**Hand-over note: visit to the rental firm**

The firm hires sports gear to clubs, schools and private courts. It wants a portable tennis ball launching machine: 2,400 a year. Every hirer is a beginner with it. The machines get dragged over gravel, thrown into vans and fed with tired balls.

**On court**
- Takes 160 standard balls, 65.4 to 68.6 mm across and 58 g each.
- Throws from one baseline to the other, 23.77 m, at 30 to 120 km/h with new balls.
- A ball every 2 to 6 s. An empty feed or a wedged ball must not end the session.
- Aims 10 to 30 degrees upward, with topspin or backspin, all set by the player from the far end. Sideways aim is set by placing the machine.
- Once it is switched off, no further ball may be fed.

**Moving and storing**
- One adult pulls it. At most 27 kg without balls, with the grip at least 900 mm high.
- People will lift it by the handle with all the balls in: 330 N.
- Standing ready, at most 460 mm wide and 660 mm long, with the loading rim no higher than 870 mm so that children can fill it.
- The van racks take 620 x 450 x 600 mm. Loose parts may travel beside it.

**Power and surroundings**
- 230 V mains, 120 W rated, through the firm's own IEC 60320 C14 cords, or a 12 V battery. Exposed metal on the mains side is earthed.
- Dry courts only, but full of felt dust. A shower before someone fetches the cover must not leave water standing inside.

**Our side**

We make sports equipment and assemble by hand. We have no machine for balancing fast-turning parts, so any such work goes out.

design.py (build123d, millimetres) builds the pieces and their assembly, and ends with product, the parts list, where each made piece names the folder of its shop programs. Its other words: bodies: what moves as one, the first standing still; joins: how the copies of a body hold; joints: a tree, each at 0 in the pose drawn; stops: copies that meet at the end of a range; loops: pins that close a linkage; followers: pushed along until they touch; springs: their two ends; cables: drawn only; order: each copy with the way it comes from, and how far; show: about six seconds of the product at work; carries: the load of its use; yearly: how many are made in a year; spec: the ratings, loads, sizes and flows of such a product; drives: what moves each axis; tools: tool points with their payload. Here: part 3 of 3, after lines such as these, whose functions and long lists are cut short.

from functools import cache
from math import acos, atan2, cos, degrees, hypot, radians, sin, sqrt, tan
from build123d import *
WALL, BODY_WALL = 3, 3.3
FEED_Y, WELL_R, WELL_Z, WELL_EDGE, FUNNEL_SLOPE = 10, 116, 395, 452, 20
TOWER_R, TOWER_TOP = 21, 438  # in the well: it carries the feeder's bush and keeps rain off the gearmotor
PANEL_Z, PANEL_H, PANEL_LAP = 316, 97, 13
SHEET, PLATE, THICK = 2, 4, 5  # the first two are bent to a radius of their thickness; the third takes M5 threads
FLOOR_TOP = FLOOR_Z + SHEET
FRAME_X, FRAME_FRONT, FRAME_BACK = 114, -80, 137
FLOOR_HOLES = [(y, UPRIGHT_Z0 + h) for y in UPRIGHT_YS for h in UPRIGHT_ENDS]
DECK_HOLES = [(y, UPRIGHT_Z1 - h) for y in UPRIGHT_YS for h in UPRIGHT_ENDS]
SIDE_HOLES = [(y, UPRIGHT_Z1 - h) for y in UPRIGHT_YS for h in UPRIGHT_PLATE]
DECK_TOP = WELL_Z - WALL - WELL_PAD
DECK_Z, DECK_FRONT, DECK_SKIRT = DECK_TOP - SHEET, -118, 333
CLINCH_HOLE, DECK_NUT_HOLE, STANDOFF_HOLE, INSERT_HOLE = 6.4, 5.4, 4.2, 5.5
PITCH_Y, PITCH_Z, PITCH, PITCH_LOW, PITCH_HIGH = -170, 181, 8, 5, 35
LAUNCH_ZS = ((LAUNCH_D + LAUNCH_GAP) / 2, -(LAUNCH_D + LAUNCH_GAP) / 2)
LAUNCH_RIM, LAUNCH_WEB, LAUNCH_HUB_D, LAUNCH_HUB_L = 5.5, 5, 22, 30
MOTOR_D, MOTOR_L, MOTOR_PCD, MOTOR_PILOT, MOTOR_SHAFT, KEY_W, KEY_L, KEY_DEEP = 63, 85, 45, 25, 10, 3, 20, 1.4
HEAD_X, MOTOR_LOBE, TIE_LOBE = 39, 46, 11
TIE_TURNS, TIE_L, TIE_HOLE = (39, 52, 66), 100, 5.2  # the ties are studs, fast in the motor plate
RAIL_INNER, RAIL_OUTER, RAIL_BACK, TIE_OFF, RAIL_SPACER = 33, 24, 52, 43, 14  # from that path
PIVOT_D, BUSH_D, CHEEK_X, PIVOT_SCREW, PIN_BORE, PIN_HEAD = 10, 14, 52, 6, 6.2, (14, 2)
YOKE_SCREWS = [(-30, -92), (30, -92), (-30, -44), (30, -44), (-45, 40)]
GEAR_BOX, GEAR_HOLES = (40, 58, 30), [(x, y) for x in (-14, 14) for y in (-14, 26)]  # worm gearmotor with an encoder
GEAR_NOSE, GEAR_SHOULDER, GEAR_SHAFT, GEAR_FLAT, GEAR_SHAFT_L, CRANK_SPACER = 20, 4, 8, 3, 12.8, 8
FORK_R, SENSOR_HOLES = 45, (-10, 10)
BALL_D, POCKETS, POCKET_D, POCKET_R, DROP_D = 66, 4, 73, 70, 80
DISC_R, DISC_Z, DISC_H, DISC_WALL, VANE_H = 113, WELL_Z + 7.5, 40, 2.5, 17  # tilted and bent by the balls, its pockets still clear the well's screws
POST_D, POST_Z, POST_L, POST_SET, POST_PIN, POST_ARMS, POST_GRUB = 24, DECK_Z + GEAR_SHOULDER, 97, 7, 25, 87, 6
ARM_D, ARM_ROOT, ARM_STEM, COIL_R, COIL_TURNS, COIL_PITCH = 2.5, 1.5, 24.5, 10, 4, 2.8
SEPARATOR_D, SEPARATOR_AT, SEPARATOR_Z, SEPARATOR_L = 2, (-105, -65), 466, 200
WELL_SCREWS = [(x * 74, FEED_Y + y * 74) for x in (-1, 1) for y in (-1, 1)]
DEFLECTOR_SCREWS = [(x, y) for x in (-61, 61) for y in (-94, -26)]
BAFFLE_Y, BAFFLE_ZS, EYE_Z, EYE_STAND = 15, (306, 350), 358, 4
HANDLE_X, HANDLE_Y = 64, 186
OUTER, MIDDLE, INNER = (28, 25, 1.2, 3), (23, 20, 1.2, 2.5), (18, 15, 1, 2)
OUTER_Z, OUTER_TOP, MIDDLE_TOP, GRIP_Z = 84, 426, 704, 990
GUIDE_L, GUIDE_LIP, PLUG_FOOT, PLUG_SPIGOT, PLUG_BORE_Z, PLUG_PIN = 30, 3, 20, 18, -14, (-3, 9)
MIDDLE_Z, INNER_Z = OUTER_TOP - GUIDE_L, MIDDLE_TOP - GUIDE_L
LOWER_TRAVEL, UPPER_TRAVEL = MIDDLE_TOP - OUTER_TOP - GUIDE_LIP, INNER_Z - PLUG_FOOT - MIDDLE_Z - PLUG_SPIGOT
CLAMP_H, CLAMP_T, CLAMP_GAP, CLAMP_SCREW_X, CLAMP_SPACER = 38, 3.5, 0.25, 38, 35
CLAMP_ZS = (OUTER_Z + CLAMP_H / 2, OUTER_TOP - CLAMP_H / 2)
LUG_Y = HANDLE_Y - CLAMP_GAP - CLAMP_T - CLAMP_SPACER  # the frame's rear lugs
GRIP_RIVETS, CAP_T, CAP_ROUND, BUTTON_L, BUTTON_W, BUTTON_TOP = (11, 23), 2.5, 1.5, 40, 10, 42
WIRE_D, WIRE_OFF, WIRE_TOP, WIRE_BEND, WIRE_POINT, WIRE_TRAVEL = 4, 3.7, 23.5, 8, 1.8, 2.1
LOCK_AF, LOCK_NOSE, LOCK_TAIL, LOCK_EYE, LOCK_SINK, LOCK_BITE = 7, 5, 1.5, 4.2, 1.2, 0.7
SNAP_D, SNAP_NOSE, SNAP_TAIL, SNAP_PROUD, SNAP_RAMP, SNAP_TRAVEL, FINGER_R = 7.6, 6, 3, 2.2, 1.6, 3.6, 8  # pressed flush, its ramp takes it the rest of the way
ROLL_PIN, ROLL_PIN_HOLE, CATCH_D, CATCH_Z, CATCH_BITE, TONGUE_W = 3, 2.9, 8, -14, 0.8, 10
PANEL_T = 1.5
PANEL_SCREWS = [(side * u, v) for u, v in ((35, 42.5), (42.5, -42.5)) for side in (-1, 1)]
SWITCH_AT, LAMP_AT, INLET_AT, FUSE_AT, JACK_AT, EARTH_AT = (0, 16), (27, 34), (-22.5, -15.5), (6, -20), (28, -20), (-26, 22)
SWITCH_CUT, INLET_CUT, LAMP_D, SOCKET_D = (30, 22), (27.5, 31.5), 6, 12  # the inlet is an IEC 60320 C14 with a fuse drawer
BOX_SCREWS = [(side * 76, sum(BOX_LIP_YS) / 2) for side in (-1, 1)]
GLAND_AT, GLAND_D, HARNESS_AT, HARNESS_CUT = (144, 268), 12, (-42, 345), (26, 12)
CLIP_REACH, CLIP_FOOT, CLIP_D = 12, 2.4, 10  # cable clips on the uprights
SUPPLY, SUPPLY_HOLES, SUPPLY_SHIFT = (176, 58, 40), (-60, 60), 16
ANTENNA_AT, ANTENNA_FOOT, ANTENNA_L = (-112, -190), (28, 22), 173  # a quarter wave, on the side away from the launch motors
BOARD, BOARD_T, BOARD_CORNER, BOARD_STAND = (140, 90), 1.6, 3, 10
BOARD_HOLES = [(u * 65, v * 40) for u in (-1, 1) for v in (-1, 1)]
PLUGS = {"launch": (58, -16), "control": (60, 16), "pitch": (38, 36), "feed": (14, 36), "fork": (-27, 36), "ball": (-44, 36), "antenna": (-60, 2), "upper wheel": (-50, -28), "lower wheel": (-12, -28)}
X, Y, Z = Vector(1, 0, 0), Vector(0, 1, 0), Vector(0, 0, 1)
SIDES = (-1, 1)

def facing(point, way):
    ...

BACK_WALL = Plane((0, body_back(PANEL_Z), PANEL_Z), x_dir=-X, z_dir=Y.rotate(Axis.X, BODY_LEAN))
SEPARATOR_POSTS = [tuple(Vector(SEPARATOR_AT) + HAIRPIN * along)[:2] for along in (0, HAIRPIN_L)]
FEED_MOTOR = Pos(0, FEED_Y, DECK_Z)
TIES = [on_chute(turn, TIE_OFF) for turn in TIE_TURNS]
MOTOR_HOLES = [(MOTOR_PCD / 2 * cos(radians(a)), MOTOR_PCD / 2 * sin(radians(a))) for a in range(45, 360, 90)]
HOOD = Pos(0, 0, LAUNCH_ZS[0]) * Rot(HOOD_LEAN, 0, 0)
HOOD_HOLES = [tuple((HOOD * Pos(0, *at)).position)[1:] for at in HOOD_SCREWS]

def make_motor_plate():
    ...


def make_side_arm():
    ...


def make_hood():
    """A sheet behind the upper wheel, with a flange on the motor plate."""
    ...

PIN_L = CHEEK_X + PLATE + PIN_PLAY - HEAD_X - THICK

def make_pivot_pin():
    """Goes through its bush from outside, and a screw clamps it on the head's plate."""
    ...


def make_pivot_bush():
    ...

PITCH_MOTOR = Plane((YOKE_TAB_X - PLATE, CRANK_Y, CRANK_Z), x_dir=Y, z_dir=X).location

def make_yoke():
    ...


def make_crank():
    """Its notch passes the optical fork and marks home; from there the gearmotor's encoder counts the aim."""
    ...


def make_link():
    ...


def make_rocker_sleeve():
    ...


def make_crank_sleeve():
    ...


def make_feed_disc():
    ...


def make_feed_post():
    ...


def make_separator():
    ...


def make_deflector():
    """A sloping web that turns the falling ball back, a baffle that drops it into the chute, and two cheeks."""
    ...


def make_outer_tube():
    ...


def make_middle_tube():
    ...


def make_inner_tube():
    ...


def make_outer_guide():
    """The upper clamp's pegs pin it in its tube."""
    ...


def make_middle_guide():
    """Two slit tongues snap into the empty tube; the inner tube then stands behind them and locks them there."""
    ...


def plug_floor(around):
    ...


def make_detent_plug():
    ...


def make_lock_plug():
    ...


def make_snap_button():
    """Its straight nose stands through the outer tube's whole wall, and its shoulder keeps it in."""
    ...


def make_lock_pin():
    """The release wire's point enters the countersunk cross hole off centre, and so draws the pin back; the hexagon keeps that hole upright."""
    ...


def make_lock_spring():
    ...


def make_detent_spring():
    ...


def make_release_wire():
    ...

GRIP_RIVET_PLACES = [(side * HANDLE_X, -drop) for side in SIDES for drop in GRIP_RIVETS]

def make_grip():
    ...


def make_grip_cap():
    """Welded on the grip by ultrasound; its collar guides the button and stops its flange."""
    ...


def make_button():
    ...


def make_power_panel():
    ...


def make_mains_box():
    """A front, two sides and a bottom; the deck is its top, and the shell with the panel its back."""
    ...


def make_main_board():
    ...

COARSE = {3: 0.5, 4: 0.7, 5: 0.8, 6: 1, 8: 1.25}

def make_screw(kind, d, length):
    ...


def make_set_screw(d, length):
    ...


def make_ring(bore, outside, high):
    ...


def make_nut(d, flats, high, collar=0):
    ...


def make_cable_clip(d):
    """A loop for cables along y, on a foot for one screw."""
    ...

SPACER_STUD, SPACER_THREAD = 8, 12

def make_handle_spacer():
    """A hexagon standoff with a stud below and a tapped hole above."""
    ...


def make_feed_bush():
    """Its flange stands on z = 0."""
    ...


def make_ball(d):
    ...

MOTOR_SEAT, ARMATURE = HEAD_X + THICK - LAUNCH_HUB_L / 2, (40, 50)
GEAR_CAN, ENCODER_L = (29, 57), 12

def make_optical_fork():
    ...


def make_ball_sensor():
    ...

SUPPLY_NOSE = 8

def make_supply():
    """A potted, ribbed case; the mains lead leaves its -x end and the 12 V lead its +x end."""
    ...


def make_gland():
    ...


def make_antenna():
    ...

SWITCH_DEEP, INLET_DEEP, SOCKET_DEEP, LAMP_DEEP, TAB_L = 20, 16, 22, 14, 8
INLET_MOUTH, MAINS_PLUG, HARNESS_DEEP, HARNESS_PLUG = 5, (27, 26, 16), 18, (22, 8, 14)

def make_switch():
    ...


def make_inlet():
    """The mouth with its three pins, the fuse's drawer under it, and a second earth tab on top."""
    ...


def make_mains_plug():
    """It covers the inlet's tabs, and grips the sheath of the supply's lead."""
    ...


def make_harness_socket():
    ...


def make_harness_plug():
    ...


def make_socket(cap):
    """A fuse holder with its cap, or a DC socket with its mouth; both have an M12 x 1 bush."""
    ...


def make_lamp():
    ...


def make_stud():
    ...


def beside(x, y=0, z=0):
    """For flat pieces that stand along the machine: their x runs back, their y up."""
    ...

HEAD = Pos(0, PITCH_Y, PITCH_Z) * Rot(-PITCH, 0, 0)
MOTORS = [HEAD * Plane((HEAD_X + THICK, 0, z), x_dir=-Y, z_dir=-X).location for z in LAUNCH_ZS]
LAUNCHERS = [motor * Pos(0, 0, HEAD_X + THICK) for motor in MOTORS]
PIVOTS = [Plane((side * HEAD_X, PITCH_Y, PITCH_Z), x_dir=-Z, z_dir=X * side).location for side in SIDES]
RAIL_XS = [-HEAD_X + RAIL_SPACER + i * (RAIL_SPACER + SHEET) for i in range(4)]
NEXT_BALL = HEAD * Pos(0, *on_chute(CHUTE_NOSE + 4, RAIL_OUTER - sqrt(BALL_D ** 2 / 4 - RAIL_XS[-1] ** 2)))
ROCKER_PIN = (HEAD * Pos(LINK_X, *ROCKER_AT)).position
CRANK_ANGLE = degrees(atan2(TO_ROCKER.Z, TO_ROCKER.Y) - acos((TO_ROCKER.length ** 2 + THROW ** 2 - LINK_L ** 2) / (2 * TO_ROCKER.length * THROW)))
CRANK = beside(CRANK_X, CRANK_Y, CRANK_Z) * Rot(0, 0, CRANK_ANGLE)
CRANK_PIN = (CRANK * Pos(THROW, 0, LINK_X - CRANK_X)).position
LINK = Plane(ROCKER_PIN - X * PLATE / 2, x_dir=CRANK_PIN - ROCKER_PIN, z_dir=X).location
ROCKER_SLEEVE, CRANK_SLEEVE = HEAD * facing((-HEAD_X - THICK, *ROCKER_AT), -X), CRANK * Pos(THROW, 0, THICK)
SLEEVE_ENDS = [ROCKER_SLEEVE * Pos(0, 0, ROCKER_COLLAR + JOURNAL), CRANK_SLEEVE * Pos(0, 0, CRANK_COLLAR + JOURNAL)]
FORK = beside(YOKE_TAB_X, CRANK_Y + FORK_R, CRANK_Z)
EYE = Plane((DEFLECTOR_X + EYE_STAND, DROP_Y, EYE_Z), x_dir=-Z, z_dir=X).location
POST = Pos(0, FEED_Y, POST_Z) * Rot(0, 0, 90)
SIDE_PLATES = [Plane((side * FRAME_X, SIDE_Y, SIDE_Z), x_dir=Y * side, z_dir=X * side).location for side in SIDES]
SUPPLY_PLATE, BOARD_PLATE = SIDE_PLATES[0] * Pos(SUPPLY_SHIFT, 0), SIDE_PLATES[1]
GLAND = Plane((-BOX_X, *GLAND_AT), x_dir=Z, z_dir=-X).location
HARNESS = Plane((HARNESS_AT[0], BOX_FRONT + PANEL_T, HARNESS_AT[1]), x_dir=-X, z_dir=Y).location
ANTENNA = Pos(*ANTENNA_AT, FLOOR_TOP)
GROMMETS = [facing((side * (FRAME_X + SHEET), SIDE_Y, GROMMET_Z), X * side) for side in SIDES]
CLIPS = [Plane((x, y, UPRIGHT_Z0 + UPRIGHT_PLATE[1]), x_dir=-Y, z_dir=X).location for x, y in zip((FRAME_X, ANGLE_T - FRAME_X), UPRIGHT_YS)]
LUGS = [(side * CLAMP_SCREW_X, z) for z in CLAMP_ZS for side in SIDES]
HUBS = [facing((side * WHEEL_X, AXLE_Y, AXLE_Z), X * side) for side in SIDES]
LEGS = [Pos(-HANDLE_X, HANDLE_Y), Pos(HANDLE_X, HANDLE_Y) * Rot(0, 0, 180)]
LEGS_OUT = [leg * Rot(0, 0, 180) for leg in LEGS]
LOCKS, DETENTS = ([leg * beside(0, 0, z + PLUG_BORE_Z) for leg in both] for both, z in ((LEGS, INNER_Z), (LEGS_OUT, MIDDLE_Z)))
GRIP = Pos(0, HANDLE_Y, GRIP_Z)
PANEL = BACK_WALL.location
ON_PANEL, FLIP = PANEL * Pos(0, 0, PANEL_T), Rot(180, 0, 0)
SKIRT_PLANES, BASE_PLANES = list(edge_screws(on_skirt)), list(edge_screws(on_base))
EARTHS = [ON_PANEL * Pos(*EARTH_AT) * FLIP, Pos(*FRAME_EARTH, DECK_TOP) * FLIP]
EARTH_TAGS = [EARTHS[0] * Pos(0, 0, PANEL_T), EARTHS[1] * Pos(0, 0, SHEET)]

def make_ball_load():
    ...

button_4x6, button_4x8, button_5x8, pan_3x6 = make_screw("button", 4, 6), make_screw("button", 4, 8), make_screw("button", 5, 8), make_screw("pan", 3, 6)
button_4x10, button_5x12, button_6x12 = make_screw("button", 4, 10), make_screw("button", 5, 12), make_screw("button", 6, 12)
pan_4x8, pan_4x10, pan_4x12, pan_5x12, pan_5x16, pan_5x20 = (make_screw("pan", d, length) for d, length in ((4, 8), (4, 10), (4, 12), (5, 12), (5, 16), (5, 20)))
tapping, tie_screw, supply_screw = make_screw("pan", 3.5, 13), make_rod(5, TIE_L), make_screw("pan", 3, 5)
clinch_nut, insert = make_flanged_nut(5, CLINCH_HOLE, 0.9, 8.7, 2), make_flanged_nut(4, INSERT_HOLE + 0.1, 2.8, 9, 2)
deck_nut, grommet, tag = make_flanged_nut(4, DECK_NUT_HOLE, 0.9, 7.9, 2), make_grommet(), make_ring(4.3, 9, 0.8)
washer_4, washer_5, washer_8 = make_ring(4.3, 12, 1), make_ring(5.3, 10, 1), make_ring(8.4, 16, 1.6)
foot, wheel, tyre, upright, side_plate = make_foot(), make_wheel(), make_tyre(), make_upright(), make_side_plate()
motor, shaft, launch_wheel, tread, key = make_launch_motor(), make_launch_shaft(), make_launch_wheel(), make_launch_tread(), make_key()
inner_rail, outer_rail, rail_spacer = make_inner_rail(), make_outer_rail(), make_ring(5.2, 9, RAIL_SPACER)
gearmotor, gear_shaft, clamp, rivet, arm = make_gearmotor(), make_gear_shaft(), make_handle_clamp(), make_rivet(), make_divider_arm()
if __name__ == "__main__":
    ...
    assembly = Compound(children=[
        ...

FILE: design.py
        *[Pos(x, y, DECK_Z) * FLIP * deck_nut for x, y in WELL_SCREWS],  # Deck nut
        *[Pos(x, y, DECK_TOP) * deck_nut for x, y in DEFLECTOR_SCREWS + BOX_SCREWS],  # Deck nut
        *[place * side_plate for place in SIDE_PLATES],  # Side plate
        *[place * grommet for place in GROMMETS],  # Grommet
        CLIPS[0] * make_cable_clip(CLIP_D),  # Motor lead clip-1
        CLIPS[1] * make_cable_clip(CLIP_D),  # Signal lead clip-1
        *[place * Pos(0, 0, CLIP_FOOT) * button_5x8 for place in CLIPS],  # Clip screw
        *[facing((side * (FRAME_X + SHEET), y, z), X * side) * button_5x8 for holes in (FLOOR_HOLES, DECK_HOLES, SIDE_HOLES) for side in SIDES for y, z in holes],  # Frame screw
        *[Pos(x, y, WELL_Z) * button_4x10 for x, y in WELL_SCREWS],  # Well screw
        make_yoke(),  # Yoke-1
        *[Pos(x, y, FLOOR_TOP + PLATE) * button_5x8 for x, y in YOKE_SCREWS],  # Yoke screw
        *[pivot * Pos(0, 0, CHEEK_X - HEAD_X) * make_pivot_bush() for pivot in PIVOTS],  # Pivot bush
        *[pivot * Pos(0, 0, THICK + PIN_L) * FLIP * make_pivot_pin() for pivot in PIVOTS],  # Pivot pin
        *[pivot * Pos(0, 0, THICK + PIN_L + PIN_HEAD[1]) * make_screw("cap", PIVOT_SCREW, 20) for pivot in PIVOTS],  # Pivot screw
        HEAD * beside(HEAD_X) * make_motor_plate(),  # Motor plate-1
        HEAD * beside(-HEAD_X - THICK) * make_side_arm(),  # Side arm-1
        *[HEAD * beside(x) * inner_rail for x in RAIL_XS[1:3]],  # Inner rail
        *[HEAD * beside(x) * outer_rail for x in RAIL_XS[::3]],  # Outer rail
        *[HEAD * beside(x - RAIL_SPACER, *tie) * rail_spacer for x in (*RAIL_XS, HEAD_X) for tie in TIES],  # Rail spacer
        *[HEAD * beside(TIE_L / 2, *tie) * tie_screw for tie in TIES],  # Tie screw
        *[HEAD * facing((side * (HEAD_X + THICK), *tie), X * side) * make_nut(5, 8, 4.7) for side in SIDES for tie in TIES],  # Tie nut
        HEAD * HOOD * make_hood(),  # Hood-1
        *[HEAD * facing((HEAD_X - SHEET, *at), -X) * button_4x6 for at in HOOD_HOLES],  # Hood screw
        *[place * motor for place in MOTORS],  # Launch motor
        *[place * shaft for place in MOTORS],  # Launch shaft
        *[place * Pos(u, v, THICK) * button_5x12 for place in MOTORS for u, v in MOTOR_HOLES],  # Motor screw
        *[place * key for place in LAUNCHERS],  # Key
        *[place * launch_wheel for place in LAUNCHERS],  # Launch wheel
        *[place * tread for place in LAUNCHERS],  # Launch tread
        *[place * Pos(0, 0, LAUNCH_HUB_L / 2) * washer_8 for place in LAUNCHERS],  # Shaft washer
        *[place * Pos(0, 0, LAUNCH_HUB_L / 2 + 1.6) * make_nut(8, 13, 6.8, 2.4) for place in LAUNCHERS],  # Shaft nut
        *[place * gearmotor for place in (PITCH_MOTOR, FEED_MOTOR)],  # Gearmotor
        *[place * gear_shaft for place in (PITCH_MOTOR * Rot(0, 0, CRANK_ANGLE), POST * Pos(0, 0, -GEAR_SHOULDER))],  # Gearmotor shaft
        *[PITCH_MOTOR * Pos(u, v, PLATE) * button_4x10 for u, v in GEAR_HOLES],  # Pitch motor screw
        *[FEED_MOTOR * Pos(u, v, SHEET) * button_4x8 for u, v in GEAR_HOLES],  # Feed motor screw
        CRANK * Pos(0, 0, -CRANK_SPACER) * make_ring(GEAR_SHAFT + 0.1, 13, CRANK_SPACER),  # Crank spacer-1
        CRANK * make_crank(),  # Crank-1
        CRANK * Pos(0, 0, THICK) * washer_4,  # Crank washer-1
        CRANK * Pos(0, 0, THICK + 1) * button_4x8,  # Crank screw-1
        LINK * make_link(),  # Link-1
        ROCKER_SLEEVE * make_rocker_sleeve(),  # Rocker sleeve-1
        CRANK_SLEEVE * make_crank_sleeve(),  # Crank sleeve-1
        *[end * washer_5 for end in SLEEVE_ENDS],  # Link washer
        SLEEVE_ENDS[0] * Pos(0, 0, 1) * make_screw("cap", 5, 25),  # Rocker pin screw-1
        SLEEVE_ENDS[1] * Pos(0, 0, 1) * make_screw("cap", 5, 16),  # Crank pin screw-1
        FORK * make_optical_fork(),  # Optical fork-1
        *[EYE * Pos(0, v, -EYE_STAND) * make_ring(3, STANDOFF_HOLE, EYE_STAND) for v in SENSOR_HOLES],  # Sensor standoff
        EYE * make_ball_sensor(),  # Ball sensor-1
        *[place * Pos(0, v, 3) * pan_3x6 for place in (FORK, EYE) for v in SENSOR_HOLES],  # Sensor screw
        make_deflector(),  # Deflector-1
        *[Pos(x, y, DECK_Z - SHEET) * FLIP * button_4x6 for x, y in DEFLECTOR_SCREWS],  # Deflector screw
        POST * make_feed_post(),  # Feed post-1
        POST * facing((-GEAR_FLAT - 8, 0, POST_SET), -X) * make_set_screw(5, 8),  # Post set screw-1
        POST * facing((-15, 0, POST_PIN), X) * make_ring(2.4, 4, 30),  # Drive pin-1
        Pos(0, FEED_Y, TOWER_TOP) * make_feed_bush(),  # Feed bush-1
        Pos(0, FEED_Y, DISC_Z) * Rot(0, 0, 45) * make_feed_disc(),  # Feed disc-1
        *[POST * Pos(0, 0, POST_ARMS) * Rot(0, 0, turn) * arm for turn in (0, 180)],  # Divider arm
        *[POST * Pos(side * POST_GRUB, 0, POST_ARMS + ARM_D / 2 + 8) * make_set_screw(4, 8) for side in SIDES],  # Arm set screw
        Pos(*SEPARATOR_AT, SEPARATOR_Z + SEPARATOR_D / 2) * make_separator(),  # Separator-1
        *[Pos(x, y, SEPARATOR_Z + SEPARATOR_D) * washer_4 for x, y in SEPARATOR_POSTS],  # Separator washer
        *[Pos(x, y, SEPARATOR_Z + SEPARATOR_D + 1) * tapping for x, y in SEPARATOR_POSTS],  # Separator screw
        *[facing((x, LUG_Y, z), Y) * make_handle_spacer() for x, z in LUGS],  # Handle spacer
        *[Plane((0, HANDLE_Y, z), x_dir=-X * way * up, z_dir=Y * way).location * clamp for way in SIDES for up, z in zip(SIDES, CLAMP_ZS)],  # Handle clamp
        *[facing((x, HANDLE_Y + CLAMP_GAP + CLAMP_T, z), Y) * pan_5x16 for x, z in LUGS],  # Clamp screw
        *[facing((0, HANDLE_Y + CLAMP_GAP + CLAMP_T, z), Y) * pan_4x12 for z in CLAMP_ZS],  # Bracket screw
        *[facing((0, HANDLE_Y - CLAMP_GAP - CLAMP_T, z), -Y) * make_nut(4, 7, 3.2) for z in CLAMP_ZS],  # Bracket nut
        *[leg * Pos(0, 0, OUTER_Z) * make_outer_tube() for leg in LEGS_OUT],  # Outer tube
        *[leg * Pos(0, 0, OUTER_TOP) * make_outer_guide() for leg in LEGS],  # Outer guide
        *[leg * Pos(0, 0, MIDDLE_Z) * make_middle_tube() for leg in LEGS],  # Middle tube
        *[leg * Pos(0, 0, MIDDLE_TOP) * make_middle_guide() for leg in LEGS],  # Middle guide
        *[leg * Pos(0, 0, MIDDLE_Z) * make_detent_plug() for leg in LEGS_OUT],  # Detent plug
        *[leg * facing((PLUG_PIN[0], -MIDDLE[1] / 2, MIDDLE_Z + PLUG_PIN[1]), Y) * make_ring(1.8, ROLL_PIN, MIDDLE[1]) for leg in LEGS_OUT],  # Detent plug pin
        *[place * Pos(0, 0, plug_floor(OUTER)) * make_detent_spring() for place in DETENTS],  # Detent spring
        *[place * make_snap_button() for place in DETENTS],  # Snap button
        *[leg * Pos(0, 0, INNER_Z) * make_inner_tube() for leg in LEGS],  # Inner tube
        *[leg * Pos(0, 0, INNER_Z) * make_lock_plug() for leg in LEGS],  # Lock plug
        *[leg * facing((PLUG_PIN[0], -INNER[1] / 2, INNER_Z + PLUG_PIN[1]), Y) * make_ring(1.8, ROLL_PIN, INNER[1]) for leg in LEGS],  # Lock plug pin
        *[place * Pos(0, 0, plug_floor(MIDDLE)) * make_lock_spring() for place in LOCKS],  # Lock spring
        *[place * make_lock_pin() for place in LOCKS],  # Lock pin
        GRIP * make_grip(),  # Grip-1
        GRIP * make_grip_cap(),  # Grip cap-1
        GRIP * make_button(),  # Button-1
        GRIP * Pos(0, 0, WIRE_TOP) * Rot(90, 0, 0) * make_release_wire(),  # Release wire-1
        *[GRIP * facing((x, -INNER[1] / 2, z), -Y) * rivet for x, z in GRIP_RIVET_PLACES],  # Grip rivet
        PANEL * make_power_panel(),  # Power panel-1
        *[PANEL * Pos(u, v, -BODY_WALL) * FLIP * insert for u, v in PANEL_SCREWS],  # Insert
        *[ON_PANEL * Pos(u, v) * pan_4x8 for u, v in PANEL_SCREWS],  # Panel screw
        ON_PANEL * Pos(*SWITCH_AT) * make_switch(),  # Switch-1
        ON_PANEL * Pos(*INLET_AT) * make_inlet(),  # Mains inlet-1
        ON_PANEL * Pos(*INLET_AT) * make_mains_plug(),  # Mains plug-1
        ON_PANEL * Pos(*FUSE_AT) * make_socket(True),  # Fuse holder-1
        ON_PANEL * Pos(*JACK_AT) * make_socket(False),  # DC socket-1
        *[PANEL * Pos(*at) * FLIP * make_nut(SOCKET_D, 18, 6) for at in (FUSE_AT, JACK_AT)],  # Socket nut
        ON_PANEL * Pos(*LAMP_AT) * make_lamp(),  # Lamp-1
        *[place * make_stud() for place in EARTHS],  # Earth stud
        *[place * tag for place in EARTH_TAGS],  # Earth tag
        *[place * Pos(0, 0, 0.8) * make_nut(4, 7, 3.2, 1.8) for place in EARTH_TAGS],  # Earth nut
        make_mains_box(),  # Mains box-1
        *[Pos(x, y, DECK_Z - PANEL_T) * FLIP * button_4x6 for x, y in BOX_SCREWS],  # Box screw
        GLAND * make_gland(),  # Gland-1
        GLAND * Pos(0, 0, -PANEL_T) * FLIP * make_nut(GLAND_D, 18, 6),  # Gland nut-1
        HARNESS * make_harness_socket(),  # Harness socket-1
        HARNESS * make_harness_plug(),  # Harness plug-1
        SUPPLY_PLATE * Pos(0, 0, SHEET) * make_supply(),  # Supply-1
        *[SUPPLY_PLATE * Pos(u, 0) * FLIP * supply_screw for u in SUPPLY_HOLES],  # Supply screw
        *[BOARD_PLATE * Pos(u, v) * make_ring(3, STANDOFF_HOLE, BOARD_STAND) for u, v in BOARD_HOLES],  # Standoff

        BOARD_PLATE * Pos(0, 0, BOARD_STAND) * make_main_board(),  # Main board-1
        *[BOARD_PLATE * Pos(u, v, BOARD_STAND + BOARD_T) * pan_3x6 for u, v in BOARD_HOLES],  # Board screw
        ANTENNA * make_antenna(),  # Antenna-1
        NEXT_BALL * make_ball(BALL_D),  # Tennis ball-1
        make_ball_load(),  # Tennis balls-1
    ])


# ---- The product
def each(piece, first, last=None):
    return [f"{piece}-{i}" for i in range(first, (last or first) + 1)]


def nth(i, *pieces):
    return [f"{piece}-{i}" for piece in pieces]


def pair(*pieces):
    return nth(1, *pieces) + nth(2, *pieces)


def spot(place, *point):
    return [round(v, 3) for v in (place * Pos(*point or (0, 0, 0))).position]


def put(copies, way=None, travel=30, **more):
    return {"put": [copies] if isinstance(copies, str) else copies, **({"from": [round(v, 5) for v in way], "travel": travel} if way else {}), **more}


def group(name, *steps):
    return {"group": name, "steps": list(steps)}


def made(material, finish, *names, **more):
    return {name: {"folder": name.lower().replace(" ", "_"), "material": material, "finish": finish, **more} for name in names}


def standard(size, *names, **more):
    return {name: {"bought": size, **more} for name in names}


def thread(d, start, end, male=False, pitch=None):
    return {"male": male, "d": d, "pitch": pitch or COARSE[d], "from": list(start), "to": list(end)}


RED, BLACK, POWDER, FELT = "#b5120f paint", "#161616 plastic", "#1b1b1b paint", "#d6e94b plastic"
LAUNCH_MOTOR = "brushed DC motor 63 x 85, 12 V 55 W, 0.06 N m at 6600 rpm, two shielded ball bearings"
GEARMOTOR = "geared DC motor with self-locking worm 500:1, 12 V 12 W, 10 rpm, 4 N m, with Hall encoder, two channels of 11 pulses"
SHAFT_END = MOTOR_SEAT + LAUNCH_HUB_L - 1

PIECES = {
    **made("PC-ABS V0", RED, "Body shell", inside=BLACK), **made("PC-ABS", RED, "Hopper"), **made("ABS V0", BLACK, "Base"),
    **made("ABS", BLACK, "Feed disc"), **made("PA6-GF30", "#2b2c2e plastic", "Grip"), **made("PA6-GF30", "#3d4246 plastic", "Grip cap"), **made("ABS", "#b9bdc2 plastic", "Button"),
    **made("PP", BLACK, "Wheel"), **made("rubber NR", "black rubber", "Tyre", "Foot"), **made("TPU", "#2a2a2c plastic", "Launch tread"),  # tread 70 Shore A
    **made("PA6-GF30", BLACK, "Handle clamp", "Detent plug", "Lock plug"), **made("PA6", BLACK, "Outer guide", "Middle guide"),
    **made("steel DC01", POWDER, "Floor plate", "Deck", "Side plate", "Deflector", "Inner rail", "Outer rail", "Power panel", "Hood", "Mains box"),
    **made("mild steel S235", POWDER, "Upright", "Yoke", "Motor plate", "Side arm"), **made("mild steel S235", "zinc steel", "Crank", "Link", "Axle", "Release wire"),
    **made("free-cutting steel 11SMnPb30", "zinc steel", "Pivot pin", "Lock pin", "Snap button"), **made("phosphor bronze", "bronze", "Pivot bush", "Rocker sleeve", "Crank sleeve"),
    **made("aluminium A380", POWDER, "Launch wheel"), **made("aluminium 6061-T6", "aluminium", "Feed post"), **made("aluminium 6063-T6", "aluminium", "Outer tube", "Middle tube", "Inner tube"),
    **made("stainless spring steel 301", "stainless steel", "Divider arm", "Separator"), **made("stainless steel 304", "stainless steel", "Lock spring", "Detent spring"), **made("FR4", "green", "Main board"),
    **standard("ISO7045 M3x5", "Supply screw"), **standard("ISO7045 M3x6", "Sensor screw", "Board screw"), **standard("ISO7045 M4x8", "Panel screw"), **standard("ISO7045 M4x10", "Edge screw", finish="chrome"),
    **standard("ISO7045 M5x12", "Base screw"), **standard("ISO7045 M5x20", "Foot screw"), **standard("ISO7045 M5x16", "Clamp screw"), **standard("ISO7045 M4x12", "Bracket screw"),
    **standard("ISO7380 M4x6", "Deflector screw", "Hood screw", "Box screw"), **standard("ISO7380 M4x8", "Feed motor screw", "Crank screw"), **standard("ISO7380 M4x10", "Pitch motor screw", "Well screw"),
    **standard("ISO7380 M5x8", "Frame screw", "Yoke screw", "Clip screw"), **standard("ISO7380 M5x12", "Motor screw"), **standard("ISO7380 M6x12", "Wheel screw", finish="zinc steel"),
    **standard("ISO4762 M5x16", "Crank pin screw"), **standard("ISO4762 M5x25", "Rocker pin screw"), **standard("ISO4762 M6x20", "Pivot screw"), **standard("TAPPING 3.5x13", "Separator screw"),
    **standard(f"ROD M5x{TIE_L}", "Tie screw"), **standard("ISO4032 M5", "Tie nut"), **standard("ISO4032 M4", "Bracket nut"), **standard("GLAND M12", "Gland"), **standard("ISO4035 M12x1.5", "Gland nut"),
    **standard("ISO4026 M4x8", "Arm set screw"), **standard("ISO4026 M5x8", "Post set screw"), **standard("ISO10511 M4", "Earth nut"), **standard("ISO7040 M5", "Foot nut"), **standard("ISO7040 M8", "Shaft nut"), **standard("ISO4035 M12x1", "Socket nut"),
    **standard("ISO7089 M5", "Foot washer", "Link washer"), **standard("ISO7089 M8", "Shaft washer"),
    **standard("ISO 8752 spring pin 4 x 30", "Drive pin", finish="blackened steel", material="steel"), **standard("RIVET 3x15", "Grip rivet", finish="aluminium"),
    **standard("ISO 8752 spring pin 3 x 20", "Detent plug pin", finish="blackened steel", material="steel"), **standard("ISO 8752 spring pin 3 x 15", "Lock plug pin", finish="blackened steel", material="steel"),
    **standard("CLINCH M5", "Clinch nut"), **standard("CLINCH M4", "Deck nut"), **standard("STANDOFF M3x10", "Standoff"), **standard("STANDOFF M3x4", "Sensor standoff"),
    **standard("STUD M4x12", "Earth stud"), **standard("flanged polymer plain bush 32 x 36 x 16", "Feed bush", finish="#4a4d50 plastic", material="PA6"),
    **standard("knurled brass insert M4 with flange", "Insert", finish="brass", material="brass", threads=[thread(4, (0, 0, 2), (0, 0, -2.8))]),
    **standard("cup washer M6 x 30", "Wheel washer", finish="chrome", material="steel"), **standard("ISO 7093 large washer M4", "Crank washer", "Separator washer", finish="zinc steel", material="steel"),
    **standard("nylon spacer 20 x 12.2 x 9.5", "Axle spacer", finish=BLACK, material="PA6"), **standard("steel spacer 9 x 5.2 x 14", "Rail spacer", finish="zinc steel", material="steel"),
    **standard("steel spacer 13 x 8.1 x 8", "Crank spacer", finish="zinc steel", material="steel"),
    **standard("hexagon standoff M5 x 35, male-female", "Handle spacer", finish="zinc steel", material="steel",
               threads=[thread(5, (0, 0, 0), (0, 0, -SPACER_STUD), male=True), thread(5, (0, 0, CLAMP_SPACER), (0, 0, CLAMP_SPACER - SPACER_THREAD))]),
    **standard("DIN 6885 parallel key 3 x 3 x 20", "Key", finish="steel", material="steel"), **standard("ring terminal M4", "Earth tag", finish="tin", material="copper"),
    **standard("snap-in nylon cable grommet for a 25.4 mm hole", "Grommet", finish=BLACK, material="PA6"),
    **standard("nylon P-clip 10 mm", "Motor lead clip", "Signal lead clip", finish=BLACK, material="PA6"),
    **standard(LAUNCH_MOTOR, "Launch motor", finish=POWDER, material="steel", grams=750, threads=[thread(5, (u, v, 0), (u, v, -9)) for u, v in MOTOR_HOLES]),
    **standard(LAUNCH_MOTOR, "Launch shaft", finish="steel", material="steel", grams=450, threads=[thread(8, (0, 0, SHAFT_END), (0, 0, SHAFT_END + 14), male=True)]),
    **standard(GEARMOTOR, "Gearmotor", finish="zinc steel", material="zinc", grams=360, threads=[thread(4, (u, v, 0), (u, v, -8)) for u, v in GEAR_HOLES]),
    **standard(GEARMOTOR, "Gearmotor shaft", finish="steel", material="steel", grams=18, threads=[thread(4, (0, 0, GEAR_SHOULDER + GEAR_SHAFT_L), (0, 0, GEAR_SHOULDER + GEAR_SHAFT_L - 10))]),
    **standard("slotted optical sensor, 10 mm gap, 5 V", "Optical fork", finish=BLACK, material="PC", grams=5),
    **standard("diffuse photoelectric sensor, 5 V", "Ball sensor", finish=BLACK, material="PC", grams=12),
    **standard("potted power supply IP67 with sheathed leads, 100-240 V AC to 12 V 16.7 A 200 W", "Supply", finish="aluminium", material="aluminium", grams=850,
               threads=[thread(3, (u, 0, 0), (u, 0, 5)) for u in SUPPLY_HOLES]),
    **standard("snap-in rocker switch, two poles, on-off-on, 12 V 20 A", "Switch", finish=BLACK, material="PA6", grams=18),
    **standard("snap-in mains inlet IEC 60320 C14, 250 V 10 A, with fuse T 4 A", "Mains inlet", finish=BLACK, material="PA6", grams=16),
    **standard("insulated three-pole plug for a C14 inlet's tabs, with cord grip, 250 V 10 A", "Mains plug", finish=BLACK, material="PA6", grams=12),
    **standard("keyed four-pole panel socket, 20 A a pole", "Harness socket", finish="white plastic", material="PA6", grams=8),
    **standard("keyed four-pole plug, 20 A a pole", "Harness plug", finish="white plastic", material="PA6", grams=7),
    **standard("433 MHz whip antenna on a magnet foot, with coaxial lead and SMA plug", "Antenna", finish=BLACK, material="steel", grams=35),
    **standard("panel fuse holder 5 x 20 with fuse T 20 A", "Fuse holder", finish=BLACK, material="PA6", grams=7, threads=[thread(SOCKET_D, (0, 0, 0), (0, 0, -10), True, 1)]),
    **standard("two-pole panel DC socket 12 V 20 A", "DC socket", finish="nickel", material="brass", grams=12, threads=[thread(SOCKET_D, (0, 0, 0), (0, 0, -10), True, 1)]),
    **standard("snap-in panel LED lamp 6 mm, 12 V", "Lamp", finish="red plastic", material="PC", grams=1),
    **standard("tennis ball", "Tennis ball", finish=FELT, material="felt", grams=58, prop=True),
    **standard("tennis balls", "Tennis balls", finish=FELT, material="felt", prop=True),
}

LAUNCHER = ("Launch shaft", "Key", "Launch wheel", "Launch tread", "Shaft washer", "Shaft nut")
BODIES = {
    "frame": ["Base-1"],
    "head": [*nth(1, "Motor plate", "Side arm", "Rocker sleeve", "Link washer", "Rocker pin screw", "Hood"), *pair("Launch motor", "Inner rail", "Outer rail", "Pivot pin", "Pivot screw", "Hood screw"),
             *each("Rail spacer", 1, 15), *each("Tie screw", 1, 3), *each("Tie nut", 1, 6), *each("Motor screw", 1, 8)],
    "upper wheel": nth(1, *LAUNCHER), "lower wheel": nth(2, *LAUNCHER),
    "crank": [*nth(1, "Gearmotor shaft", "Crank spacer", "Crank", "Crank washer", "Crank screw", "Crank sleeve", "Crank pin screw"), "Link washer-2"],
    "link": ["Link-1"],
    "feeder": ["Gearmotor shaft-2", *nth(1, "Feed post", "Post set screw", "Drive pin", "Feed disc"), *pair("Divider arm", "Arm set screw")],
    "transport wheel 1": nth(1, "Wheel", "Tyre"), "transport wheel 2": nth(2, "Wheel", "Tyre"),
    "lower stage": pair("Middle tube", "Middle guide", "Detent plug", "Detent plug pin", "Detent spring"),
    "upper stage": [*pair("Inner tube", "Lock plug", "Lock plug pin", "Lock spring"), "Grip-1", "Grip cap-1", *each("Grip rivet", 1, 4)],
    "ball": ["Tennis ball-1"],
    "button": ["Button-1"], "release": ["Release wire-1"],
    **{f"lock {i}": nth(i, "Lock pin") for i in (1, 2)}, **{f"detent {i}": nth(i, "Snap button") for i in (1, 2)},
}

# Screws in steel threads carry a thread-locking patch
JOINS = [
    *([nut, "Floor plate-1", "press"] for nut in each("Clinch nut", 1, 13)), *([nut, "Deck-1", "press"] for nut in each("Clinch nut", 14, 15)),
    *([nut, "Base-1", "press"] for nut in each("Insert", 1, 6)), *([nut, "Body shell-1", "press"] for nut in each("Insert", 7, 10)),
    *([post, "Side plate-2", "press"] for post in each("Standoff", 1, 4)), ["Earth stud-1", "Power panel-1", "press"], ["Earth stud-2", "Deck-1", "press"],
    *([bush, "Yoke-1", "press"] for bush in pair("Pivot bush")), ["Feed bush-1", "Body shell-1", "press"], ["Drive pin-1", "Feed post-1", "press"],
    *([nut, "Deck-1", "press"] for nut in each("Deck nut", 1, 10)), *([post, "Deflector-1", "press"] for post in pair("Sensor standoff")), *([*nth(i, "Grommet", "Side plate"), "snap"] for i in (1, 2)),
    *([*nth(i, a, b), how] for i in (1, 2) for a, b, how in (("Launch tread", "Launch wheel", "overmould"), ("Tyre", "Wheel", "press"), ("Middle guide", "Middle tube", "snap"),
                                                             ("Detent plug pin", "Detent plug", "press"), ("Lock plug pin", "Lock plug", "press"))),
    ["Grip cap-1", "Grip-1", "weld"],  # ultrasonic
    ["Switch-1", "Power panel-1", "snap"], ["Mains inlet-1", "Power panel-1", "snap"], ["Lamp-1", "Power panel-1", "snap"], ["Hopper-1", "Body shell-1", "rests"],
    ["Mains plug-1", "Mains inlet-1", "press"], ["Harness socket-1", "Mains box-1", "snap"], ["Harness plug-1", "Harness socket-1", "press"], ["Antenna-1", "Floor plate-1", "magnet"],
]


def joint(name, kind, on, moves, at, axis, **more):
    return {"name": name, "type": kind, "on": on, "moves": moves, "at": list(at), "axis": list(axis), **more}


INWARD = (X, -X)
JOINTS = [
    joint("feed", "hinge", "frame", "feeder", spot(POST), Z),
    joint("pitch", "hinge", "frame", "head", spot(HEAD), -X, range=[PITCH_LOW - PITCH, PITCH_HIGH - PITCH]),
    joint("upper wheel", "hinge", "head", "upper wheel", spot(LAUNCHERS[0]), -X),
    joint("lower wheel", "hinge", "head", "lower wheel", spot(LAUNCHERS[1]), X),
    joint("shot", "slide", "head", "ball", spot(NEXT_BALL), -Y.rotate(Axis.X, -PITCH), range=[0, 600], loose=True),  # no guide: the ball's free flight
    joint("crank", "hinge", "frame", "crank", spot(CRANK), X),
    joint("link", "hinge", "crank", "link", CRANK_PIN, X),
    *(joint(f"transport wheel {i}", "hinge", "frame", f"transport wheel {i}", spot(hub), X) for i, hub in enumerate(HUBS, 1)),
    joint("handle lower", "slide", "frame", "lower stage", spot(LEGS[0], 0, 0, OUTER_TOP), Z, range=[-LOWER_TRAVEL, 0], after={"detent 1": -SNAP_TRAVEL, "detent 2": -SNAP_TRAVEL}, holds_by=["Snap button-1", "Outer tube-1"]),
    joint("handle upper", "slide", "lower stage", "upper stage", spot(LEGS[0], 0, 0, MIDDLE_TOP), Z, range=[-UPPER_TRAVEL, 0], after={"button": WIRE_TRAVEL, "release": WIRE_TRAVEL, "lock 1": -WIRE_TRAVEL, "lock 2": -WIRE_TRAVEL}, holds_by=["Lock pin-1", "Middle tube-1"]),
    joint("button", "slide", "upper stage", "button", spot(GRIP, 0, 0, BUTTON_TOP), -Z, range=[0, WIRE_TRAVEL]),
    joint("release", "slide", "upper stage", "release", spot(GRIP, 0, 0, WIRE_TOP), -Z, range=[0, WIRE_TRAVEL]),
    *(joint(f"lock {i}", "slide", "upper stage", f"lock {i}", spot(LOCKS[i - 1]), way, range=[-WIRE_TRAVEL, 0]) for i, way in enumerate(INWARD, 1)),
    *(joint(f"detent {i}", "slide", "lower stage", f"detent {i}", spot(DETENTS[i - 1]), -way, range=[-SNAP_TRAVEL, 0]) for i, way in enumerate(INWARD, 1)),
]

BACK = BACK_WALL.z_dir


def launcher_steps(i):
    key_way = (MOTORS[0] * Pos(X)).position - MOTORS[0].position
    return [put(nth(i, "Launch motor", "Launch shaft"), X, 80), put(each("Motor screw", 4 * i - 3, 4 * i), -X), put(nth(i, "Key"), key_way, 10),
            put(f"@launch wheel {i}", -X, 70), put(nth(i, "Shaft washer"), -X), put(nth(i, "Shaft nut"), -X)]


def leg_groups(i):
    """The middle guide snaps in before the inner tube comes from below. The lock pin drops into each of its holes on the way, and is pushed on from outside."""
    way = INWARD[i - 1]
    return [
        group(f"lock {i}", put(nth(i, "Lock plug")), put(nth(i, "Lock spring"), way), put(nth(i, "Lock pin"), way), put(nth(i, "Inner tube"), Z), put(nth(i, "Lock plug pin"), Y)),
        group(f"sleeve {i}", put(nth(i, "Middle tube")), put(nth(i, "Outer guide"), -Z, 40), put(nth(i, "Middle guide"), Z, 40)),
        group(f"leg {i}", put(f"@lock {i}"), put(f"@sleeve {i}", Z, GRIP_Z - MIDDLE_Z + 10, aside={f"Lock pin-{i}": list(way * -WIRE_TRAVEL)}),
              put(nth(i, "Detent plug"), -Z), put(nth(i, "Detent plug pin"), Y, aside={f"Outer guide-{i}": list(Z * 40)}), put(nth(i, "Detent spring"), -way), put(nth(i, "Snap button"), -way),
              put(nth(i, "Outer tube"), -Z, 70, aside={f"Snap button-{i}": list(way * SNAP_TRAVEL)})),
    ]


ORDER = [
    *(group(f"launch wheel {i}", put(nth(i, "Launch wheel")), put(nth(i, "Launch tread"), in_place="poured")) for i in (1, 2)),
    group("head", put("Motor plate-1"), put(each("Tie screw", 1, 3), -X, 20), put(each("Tie nut", 4, 6), X), put("Hood-1", -X), put(pair("Hood screw"), -X),
          *launcher_steps(1), *launcher_steps(2), put(each("Rail spacer", 13, 15), -X, TIE_L),
          *(put(copies, -X, TIE_L) for rail_copy, first in (("Outer rail-2", 10), ("Inner rail-2", 7), ("Inner rail-1", 4), ("Outer rail-1", 1)) for copies in (rail_copy, each("Rail spacer", first, first + 2))),
          put("Side arm-1", -X), put(each("Tie nut", 1, 3), -X)),
    group("aiming unit", put("Yoke-1"), put("Pivot bush-1", X), put("Pivot bush-2", -X), put(nth(1, "Gearmotor", "Gearmotor shaft"), -X), put(each("Pitch motor screw", 1, 4), X),
          put("Crank spacer-1", X), put("Crank-1", X), put("Crank washer-1", X), put("Crank screw-1", X), put("Optical fork-1", Y), put(each("Sensor screw", 1, 2), X)),
    group("link", put("Link-1"), put("Crank sleeve-1", -X)),
    group("deflector", put("Deflector-1"), put(pair("Sensor standoff"), -X, 10), put("Ball sensor-1", X), put(each("Sensor screw", 3, 4), X)),
    group("box", put("Mains box-1"), put("Gland-1", -X), put("Gland nut-1", X), put("Harness socket-1", Y)),
    group("deck", put("Deck-1"), put(each("Clinch nut", 14, 15), -Y, 10), put(each("Deck nut", 1, 4), -Z, 10), put(each("Deck nut", 5, 10), Z, 10), put("Earth stud-2", Z), put("Earth tag-2", -Z), put("Earth nut-2", -Z),
          put(nth(2, "Gearmotor", "Gearmotor shaft"), -Z), put(each("Feed motor screw", 1, 4), Z), put("@deflector", -Y, 160), put(each("Deflector screw", 1, 4), -Z),
          put("@box", -Z), put(pair("Box screw"), -Z), put("Feed post-1", Z), put("Post set screw-1", -Y), put("Drive pin-1", -Y, 40)),
    group("supply plate", put("Side plate-1"), put("Grommet-1", -X), put("Supply-1", -X), put(pair("Supply screw"), X)),
    group("board plate", put("Side plate-2"), put("Grommet-2", X), put(each("Standoff", 1, 4), -X), put("Main board-1", X), put(each("Board screw", 1, 4), X)),
    group("chassis", put("Floor plate-1"), put(each("Clinch nut", 1, 6), Z, 10), put(each("Clinch nut", 7, 11), -Z, 10), put(each("Clinch nut", 12, 13), -Y, 10),
          put("@aiming unit", Z, 80), put(each("Yoke screw", 1, 5), Z), put("@head", path=[list(-Y * 50), list(Z * 250)]),
          *(put(copy, X * side) for i, side in enumerate(SIDES, 1) for copy in nth(i, "Pivot pin", "Pivot screw")), put("Rocker sleeve-1", -X),
          put("@link", path=[list(-X * 12), list(Z * 250)], turn={"at": list(ROCKER_PIN), "axis": list(X), "angle": 40}),
          put("Link washer-1", -X), put("Rocker pin screw-1", -X), put("Link washer-2", X), put("Crank pin screw-1", X),
          put(each("Upright", 1, 4), Z, 80), put(each("Frame screw", 1, 4), -X), put(each("Frame screw", 5, 8), X),
          put(nth(1, "Motor lead clip", "Signal lead clip"), X), put(pair("Clip screw"), X),
          put("@deck", Z, 120), put(each("Frame screw", 9, 12), -X), put(each("Frame screw", 13, 16), X),
          put("@supply plate", -X), put(each("Frame screw", 17, 20), -X), put("@board plate", X), put(each("Frame screw", 21, 24), X), put("Antenna-1", Z)),
    *(group(f"transport wheel {i}", put(nth(i, "Wheel")), put(nth(i, "Tyre"), X, 50)) for i in (1, 2)),
    group("shell", put("Body shell-1"), put(each("Insert", 7, 10), -BACK, 10), put("Feed bush-1", Z)),
    group("panel", put("Power panel-1"), put(nth(1, "Earth stud", "Switch", "Mains inlet", "Fuse holder", "DC socket", "Lamp"), BACK, 40), put([*pair("Socket nut"), "Earth tag-1"], -BACK), put("Earth nut-1", -BACK),
          put("Mains plug-1", -BACK)),  # pushed on at the open back of the machine, on the loop of the supply's lead
    *leg_groups(1), *leg_groups(2),
    group("handle", put("Grip-1"), put("@leg 1", -Z, 40), put("@leg 2", -Z, 40), put(each("Grip rivet", 1, 4), -Y), put("Release wire-1", Z, 380), put("Button-1", Z), put("Grip cap-1", Z),
          put(each("Handle clamp", 1, 2), -Y), put(each("Handle clamp", 3, 4), Y), put(pair("Bracket screw"), Y), put(pair("Bracket nut"), -Y)),
    put("Base-1"), *(put(nth(i, "Insert"), -plane.z_dir, 10) for i, plane in enumerate(BASE_PLANES, 1)),
    put(pair("Foot"), -Z), put(pair("Foot washer"), -Z), put(pair("Foot screw"), -Z, 40), put(each("Foot washer", 3, 4), Z), put(pair("Foot nut"), Z),
    put("@chassis", Z, 260), put(each("Base screw", 1, 6), -Z),
    put("Axle-1", X, 400),
    *(put(copy, X * side, 60) for i, side in enumerate(SIDES, 1) for copy in (f"Axle spacer-{i}", f"@transport wheel {i}", f"Wheel washer-{i}", f"Wheel screw-{i}")),
    put("@shell", Z, 420), put(each("Well screw", 1, 4), Z), *(put(nth(i, "Edge screw"), plane.z_dir) for i, plane in enumerate(SKIRT_PLANES, 1)),
    put("Harness plug-1", path=[list(Y * 12), [-HARNESS_AT[0], 0, PANEL_Z - HARNESS_AT[1]], list(Y * 80)]), put("@panel", BACK, 40), put(each("Panel screw", 1, 4), BACK),
    put("Feed disc-1", Z, 100), put("Divider arm-1", Y, 15), put("Divider arm-2", -Y, 15), put(pair("Arm set screw"), Z),
    put("Separator-1", Z, 15), put(pair("Separator washer"), Z), put(pair("Separator screw"), Z),
    put(each("Handle spacer", 1, 4), Y, 40), put("@handle", Y), put(each("Clamp screw", 1, 4), Y),
    put("Tennis ball-1", -Y.rotate(Axis.X, -PITCH), 400), put("Hopper-1", Z, 620), put("Tennis balls-1", Z, 620),
]


def lead(d, colour, *way):
    """A cable through points on the frame, or given as (body, point)."""
    stops = [(p[0], Vector(p[1])) if isinstance(p, tuple) and len(p) == 2 else ("frame", Vector(p)) for p in way]
    legs = [(b[1] - a[1]).normalized() for a, b in zip(stops, stops[1:])]
    headings = [(a + b).normalized() for a, b in zip([legs[0], *legs], [*legs, legs[-1]])]
    return {"d": d, "finish": f"{colour} plastic", "through": [[body, [round(v, 2) for v in point], [round(v, 3) for v in heading]] for (body, point), heading in zip(stops, headings)]}


def tab(at, u, v, deep, out=4):
    """A terminal behind the panel, and a point straight out from it."""
    return [spot(ON_PANEL, at[0] + u, at[1] + v, -deep - more) for more in (0, out)]


def switch_tab(throw, pole):
    return tab(SWITCH_AT, 10 * throw, 5.5 * pole, SWITCH_DEEP + TAB_L, 2)


def harness_pin(i, out=9):
    """Pole i of the harness plug, and a point straight out from it."""
    return [spot(HARNESS, 6 * (i - 1.5), 0, HARNESS_PLUG[2] + more) for more in (0, out)]


def harness_tail(u):
    """A lead out of the harness socket's front."""
    return [spot(HARNESS, u, 0, -HARNESS_DEEP - more) for more in (0, 5)]


def service_loop(i, throw, pole):
    """From the harness plug to the switch, with the slack to draw the panel out by a hand's width."""
    start, end = harness_pin(i), switch_tab(throw, pole)
    x = start[0][0]
    return [*start, (x + 1, 142 + i, 357 + i), (x + 10, 138 + i, 370 + 4 * i), (end[0][0] - 10, 122 - i, 366 + 5 * i), (end[0][0] + 2 * i, 117, end[0][2] + 13), *end[::-1]]


def via_grommet(side, back, up):
    """Out through a side plate's grommet, that far from its middle."""
    return [Vector(spot(GROMMETS[side], 0, 0, z)) + Vector(0, back, up) for z in (-18, 0, 10)]


def via_clip(i, shift, out=0):
    """Upward through a cable clip."""
    middle = Vector(spot(CLIPS[i], CLIP_REACH + shift, 0, (CLIP_D + CLIP_FOOT) / 2 + out))
    return [middle + Z * z for z in (-12, 0, 12)]


def on_board(name):
    return Vector(spot(BOARD_PLATE, *PLUGS[name], BOARD_STAND + BOARD_T))


def to_board(name, back, up, crest):
    """Through the grommet, and in a bow that reaches x = crest to a plug on the board."""
    way, pad = via_grommet(1, back, up), on_board(name)
    span = Vector(0, pad.Y - way[-1].Y, pad.Z - way[-1].Z)
    r = min(span.length / 2 - 3, crest - pad.X - 4)
    bend = lambda foot, turn: [Vector(crest - r + r * sin(radians(a)), foot.Y, foot.Z) + span.normalized() * turn * r * (1 - cos(radians(a))) for a in (10, 45, 80)]
    return [*way[:2], *bend(way[-1], 1), *bend(pad, -1)[::-1], pad]


def under_box(shift):
    """From the signal clip across under the mains box, and up beside it."""
    return [(-88, 116 + shift, 229), (0, 120 + shift, 236), (62, 114 + shift, 238), (80, 92 + shift, 262), (78, 56 + shift, 312)]


def motor_lead(i, name):
    """From the motor toward the pitch axis, and in a slack loop to its clip."""
    z, x, side, pad = LAUNCH_ZS[i], HEAD_X + THICK + MOTOR_L + 5, SIDES[i], on_board(name)
    on_head = [("head", spot(HEAD, *p)) for p in ((x, 20, z), (x + 18, 20, 0.88 * z), (x + 22, 22, 0.45 * z))]
    loop = [(150, -122, 160 - 8 * side), (128, -92, 156 - 6 * side)]
    return lead(5, "black", *on_head, *loop, *via_clip(0, -2.5 * side), (138, -66 + 4 * side, 234 - 5 * side), (158, pad.Y - 22, pad.Z - 8), pad + X * 20 - Y * 3, pad)


def earth(i, side):
    return [spot(EARTH_TAGS[i], *p) for p in ((0, side * 4.5, 0.8), (0, side * 13, 6))]


def on_mains_plug(u, v, *more):
    """A lead's way out of the mains plug, across or up the panel."""
    return [spot(ON_PANEL, INLET_AT[0] + u * (MAINS_PLUG[0] / 2 + m), INLET_AT[1] - 1 + v * (MAINS_PLUG[1] / 2 + m), -INLET_DEEP - 12) for m in (0, *more)]


def on_supply(end, *more):
    return [spot(SUPPLY_PLATE, end * (SUPPLY[0] / 2 + SUPPLY_NOSE + m), 0, SHEET + SUPPLY[2] / 2) for m in (0, *more)]


def on_gearmotor(place):
    return [spot(place, GEAR_CAN[0] / 2 + more, GEAR_BOX[1] - GEAR_NOSE + GEAR_CAN[1] - ENCODER_L / 2, -GEAR_BOX[2] / 2) for more in (0, 12)]


FUSE_OUT, FUSE_IN, JACK_PLUS, JACK_MINUS = (tab(at, u, 0, SOCKET_DEEP) for at in (FUSE_AT, JACK_AT) for u in (-3, 3))
LAMP_PLUS, LAMP_MINUS = (tab(LAMP_AT, u, 0, LAMP_DEEP, 5) for u in (-1.2, 1.2))
EARTH_WIRE = "#9ac41f"

# Mains, 100-240 V AC, 2.4 A at most: inlet with its fuse T 4 A, the shrouded mains plug, a sheathed lead 3 x 0.75 mm2 through the box's gland, the potted supply.
#   It reaches neither the switch nor a grommet. Earth goes from the inlet to the panel's stud, and from the mains plug to the deck's stud and the supply.
# 12 V, 16.7 A: the supply, or the DC socket through the panel's fuse T 20 A; 2.5 mm2 to the switch, whose two poles feed two rails that meet nowhere else.
#   The drives' peaks add up to 2 x 6.1 + 2 x 2 + 0.1 = 16.3 A; a drill at top speed draws 100 W on average.
# Launch rail, plug J1, 2 x 2.5 mm2: two motors, 4.6 A rated; MOSFETs Q1 and Q2 with freewheel diodes, plugs J2 and J3, 2 x 1.5 mm2.
#   Shunts and the comparator U6 cut each pulse at 6.1 A; a wheel that stays there under 30% duty for 5 s is stalled, and the controller stops all drives.
# Control rail, plug J8, 2 x 0.75 mm2, resettable fuse 5 A: lamp, gate driver U3, and bridges U4 and U5 for feed and pitch, 1 A rated and limited to 2 A.
#   Plugs J4 and J5, 6 x 0.34 mm2, carry each motor and its encoder; their worms are the brakes.
# 5 V, 0.1 A, regulator U1 on the control rail: controller, receiver with its antenna on J9, encoders, ball sensor J6 and optical fork J7, 3 x 0.14 mm2.
# The switch is the stop: it parts the rails, so the coasting wheels cannot feed the controller or the feeder, and no further ball is fed.
# The panel comes away on two plugs. The radio remote, the mains cord and the battery lead are loose accessories
CABLES = [
    lead(6.5, "black", *on_mains_plug(-1, 0), (50, 133, 289), (55, 131, 276), (50, 130, 262), (35, 131, 254), (-8, 144, 268), *(spot(GLAND, 0, 0, z) for z in (-16, 0, 30)), (-119, 144, 268), (-131, 134, 270), *on_supply(-1)),
    lead(2.2, EARTH_WIRE, *tab(INLET_AT, -8, INLET_CUT[1] / 2 - 1, INLET_DEEP + TAB_L, 3), (32, 130, 319), (32, 133, 327), *earth(0, 1)[::-1]),
    lead(2.2, EARTH_WIRE, *on_mains_plug(0, 1, 6), (30, 120, 329), (53, 118, 324), (54, 134, 346), (46, 146, 366), *earth(1, -1)[::-1]),
    lead(3, "red", *JACK_PLUS, (-17, 130, 294), *FUSE_IN[::-1]),
    lead(3, "red", *FUSE_OUT, (-2, 119, 301), (-4, 121, 320), *switch_tab(1, -1)[::-1]),
    *(lead(3, "red", switch_tab(throw, -1)[0], *((-throw * x, y, z) for x, y, z in ((15, 119, 320), (20, 113, 330), (18, 122, 340))), switch_tab(throw, 1)[0]) for throw in SIDES[::-1]),
    lead(3, "red", *service_loop(0, 0, 1)),
    lead(2.2, "orange", *service_loop(1, 0, -1)),
    lead(3, "red", *service_loop(2, -1, 1)),
    lead(3, "black", *harness_pin(3), (-53, 146, 336), (-54, 142, 316), (-55, 122, 308), (-46, 116, 292), (-35, 122, 290), *JACK_MINUS[::-1]),
    lead(1.4, "orange", *LAMP_PLUS, (-23, 136, 340), (-21, 131, 322), (-6, 129, 318), switch_tab(0, -1)[0]),
    lead(1.4, "black", *LAMP_MINUS, (-28, 136, 338), (-33, 133, 312), (-37, 134, 299), JACK_MINUS[0]),
    lead(7, "black", *on_supply(1, 6), (-138, -113, 299), (-141, -104, 334), (-151, -20, 338), (-146, 16, 346), *via_grommet(0, 0, 0)[::-1], (-66, 40, 346), *harness_tail(8)[::-1]),
    lead(7, "black", *harness_tail(0), (-25, 55, 339), (51, 51, 341), *to_board("launch", 0, 0, 161)),
    lead(5, "black", *harness_tail(-8), (-22, 65, 346), (65, 64, 370), *to_board("control", 4.5, 6, 160)),
    *(motor_lead(i, name) for i, name in enumerate(("upper wheel", "lower wheel"))),
    lead(5, "grey", *on_gearmotor(FEED_MOTOR), (55, 88, 355), (69, 59, 328), (77, 43, 330), *to_board("feed", 2, -7, 146)),
    lead(5, "grey", *on_gearmotor(PITCH_MOTOR), (-104, 62, 170), (-101, 86, 163), *via_clip(1, 2.3), *under_box(-5), (79, 48, 327), *to_board("pitch", 7, -1, 148)),
    lead(3, "grey", spot(FORK, 4, 0, 10), (-76, 70, 111), (-79, 124, 148), *via_clip(1, -2.3, 1.8), *under_box(5), (66, 28, 334), *to_board("fork", -7.5, -1, 148)),
    lead(3, "grey", spot(EYE, 0, 0, 22), (81, -50, 357), (84, -10, 353), (85, 14, 352), *to_board("ball", -6.5, 4.5, 155)),
    lead(2.8, "black", *(spot(ANTENNA, 0, ANTENNA_FOOT[0] / 2 + more, 4) for more in (0, 14)), (-106, -129, 63), (-84, -98, 61), (-84, -66, 62), (-99, -38, 61), (-101, 19, 62), (-102, 56, 66), (-104, 82, 92), (-106, 124, 156),
         *via_clip(1, -2.3, -1.8), *under_box(0.5), (90, 42, 324), *to_board("antenna", -4.5, -6, 150)),
]

product = {
    "name": "Tennis ball machine",
    "yearly": 2400,
    "pieces": PIECES,
    "bodies": BODIES,
    "joins": JOINS,
    "joints": JOINTS,
    "loops": [{"between": ["link", "head"], "at": list(ROCKER_PIN), "axis": list(X)}],
    "stops": [{"joint": "handle lower", "at": 0, "between": ["Detent plug-1", "Outer guide-1"]}, {"joint": "handle lower", "at": -LOWER_TRAVEL, "between": ["Middle guide-1", "Outer guide-1"]},
              {"joint": "handle upper", "at": 0, "between": ["Lock plug-1", "Middle guide-1"]}, {"joint": "handle upper", "at": -UPPER_TRAVEL, "between": ["Lock plug-1", "Detent plug-1"]},
              {"joint": "button", "at": 0, "between": ["Button-1", "Grip cap-1"]}, {"joint": "release", "at": WIRE_TRAVEL, "between": ["Release wire-1", "Grip-1"]},
              *({"joint": f"detent {i}", "at": at, "between": nth(i, "Snap button", other)} for i in (1, 2) for at, other in ((0, "Outer tube"), (-SNAP_TRAVEL, "Detent plug")))],
    "followers": [{"joint": "release", "between": ["Release wire-1", "Button-1"], "toward": -1},
                  *({"joint": f"lock {i}", "between": [f"Lock pin-{i}", "Release wire-1"], "toward": 1} for i in (1, 2))],
    "springs": [*({"copy": f"Lock spring-{i}", "from": ["upper stage", spot(place, 0, 0, plug_floor(MIDDLE))], "to": [f"lock {i}", spot(place, 0, 0, LOCK_TAIL)]} for i, place in enumerate(LOCKS, 1)),
                *({"copy": f"Detent spring-{i}", "from": ["lower stage", spot(place, 0, 0, plug_floor(OUTER))], "to": [f"detent {i}", spot(place, 0, 0, SNAP_TAIL)]} for i, place in enumerate(DETENTS, 1))],
    # 6600 rpm is 155 km/h at the rim; a shot slows the wheels by 7% and slips by 3%, so the ball leaves at 140 km/h, and they recover in 1.2 s
    # 10 rpm with four pockets is a ball in 1.5 s
    # The pitch encoder gives 22000 counts a turn of the crank, 0.005 degrees of aim each
    # The pitch gearmotor turns the crank, and its ratings are those at the head in mid swing; a self-locking worm stands as a brake
    "drives": [{"joint": "feed", "by": nth(2, "Gearmotor", "Gearmotor shaft"), "rated": 4, "peak": 7, "speed": 60, "brake": True},
               {"joint": "pitch", "by": nth(1, "Gearmotor", "Gearmotor shaft"), "rated": 15, "peak": 26, "speed": 15, "brake": True},
               *({"joint": name, "by": nth(i, "Launch motor", "Launch shaft"), "rated": 0.06, "peak": 0.08, "speed": 39600} for i, name in enumerate(("upper wheel", "lower wheel"), 1))],
    "tools": [{"on": "Motor plate-1", "at": spot(HEAD), "payload_kg": 0.058}],
    "carries": [{"on": ["Hopper-1"], "newtons": 91}],  # 160 balls
    "cables": CABLES,
    "order": ORDER,
    "show": [{"move": {"upper wheel": 1300, "lower wheel": 1300, "feed": 110, "pitch": PITCH_HIGH - PITCH}, "seconds": 2, "steady": True},
             {"move": {"upper wheel": 2600, "lower wheel": 2600, "feed": 220, "pitch": PITCH_LOW - PITCH}, "seconds": 2, "steady": True},
             {"move": {"upper wheel": 3250, "lower wheel": 3250, "feed": 275, "pitch": 10}, "seconds": 1, "steady": True},
             {"move": {"upper wheel": 3800, "lower wheel": 3800, "feed": 322, "shot": 600}, "seconds": 0.85, "steady": True}],
    "spec": {"grams": 24000, "size": [410, 590, 1030], "volts": 230, "watts": 120,
             "loads": [{"on": "Grip-1", "newtons": 330, "way": [0, 0, 1]}]},  # lifted by its handle with 160 balls
}
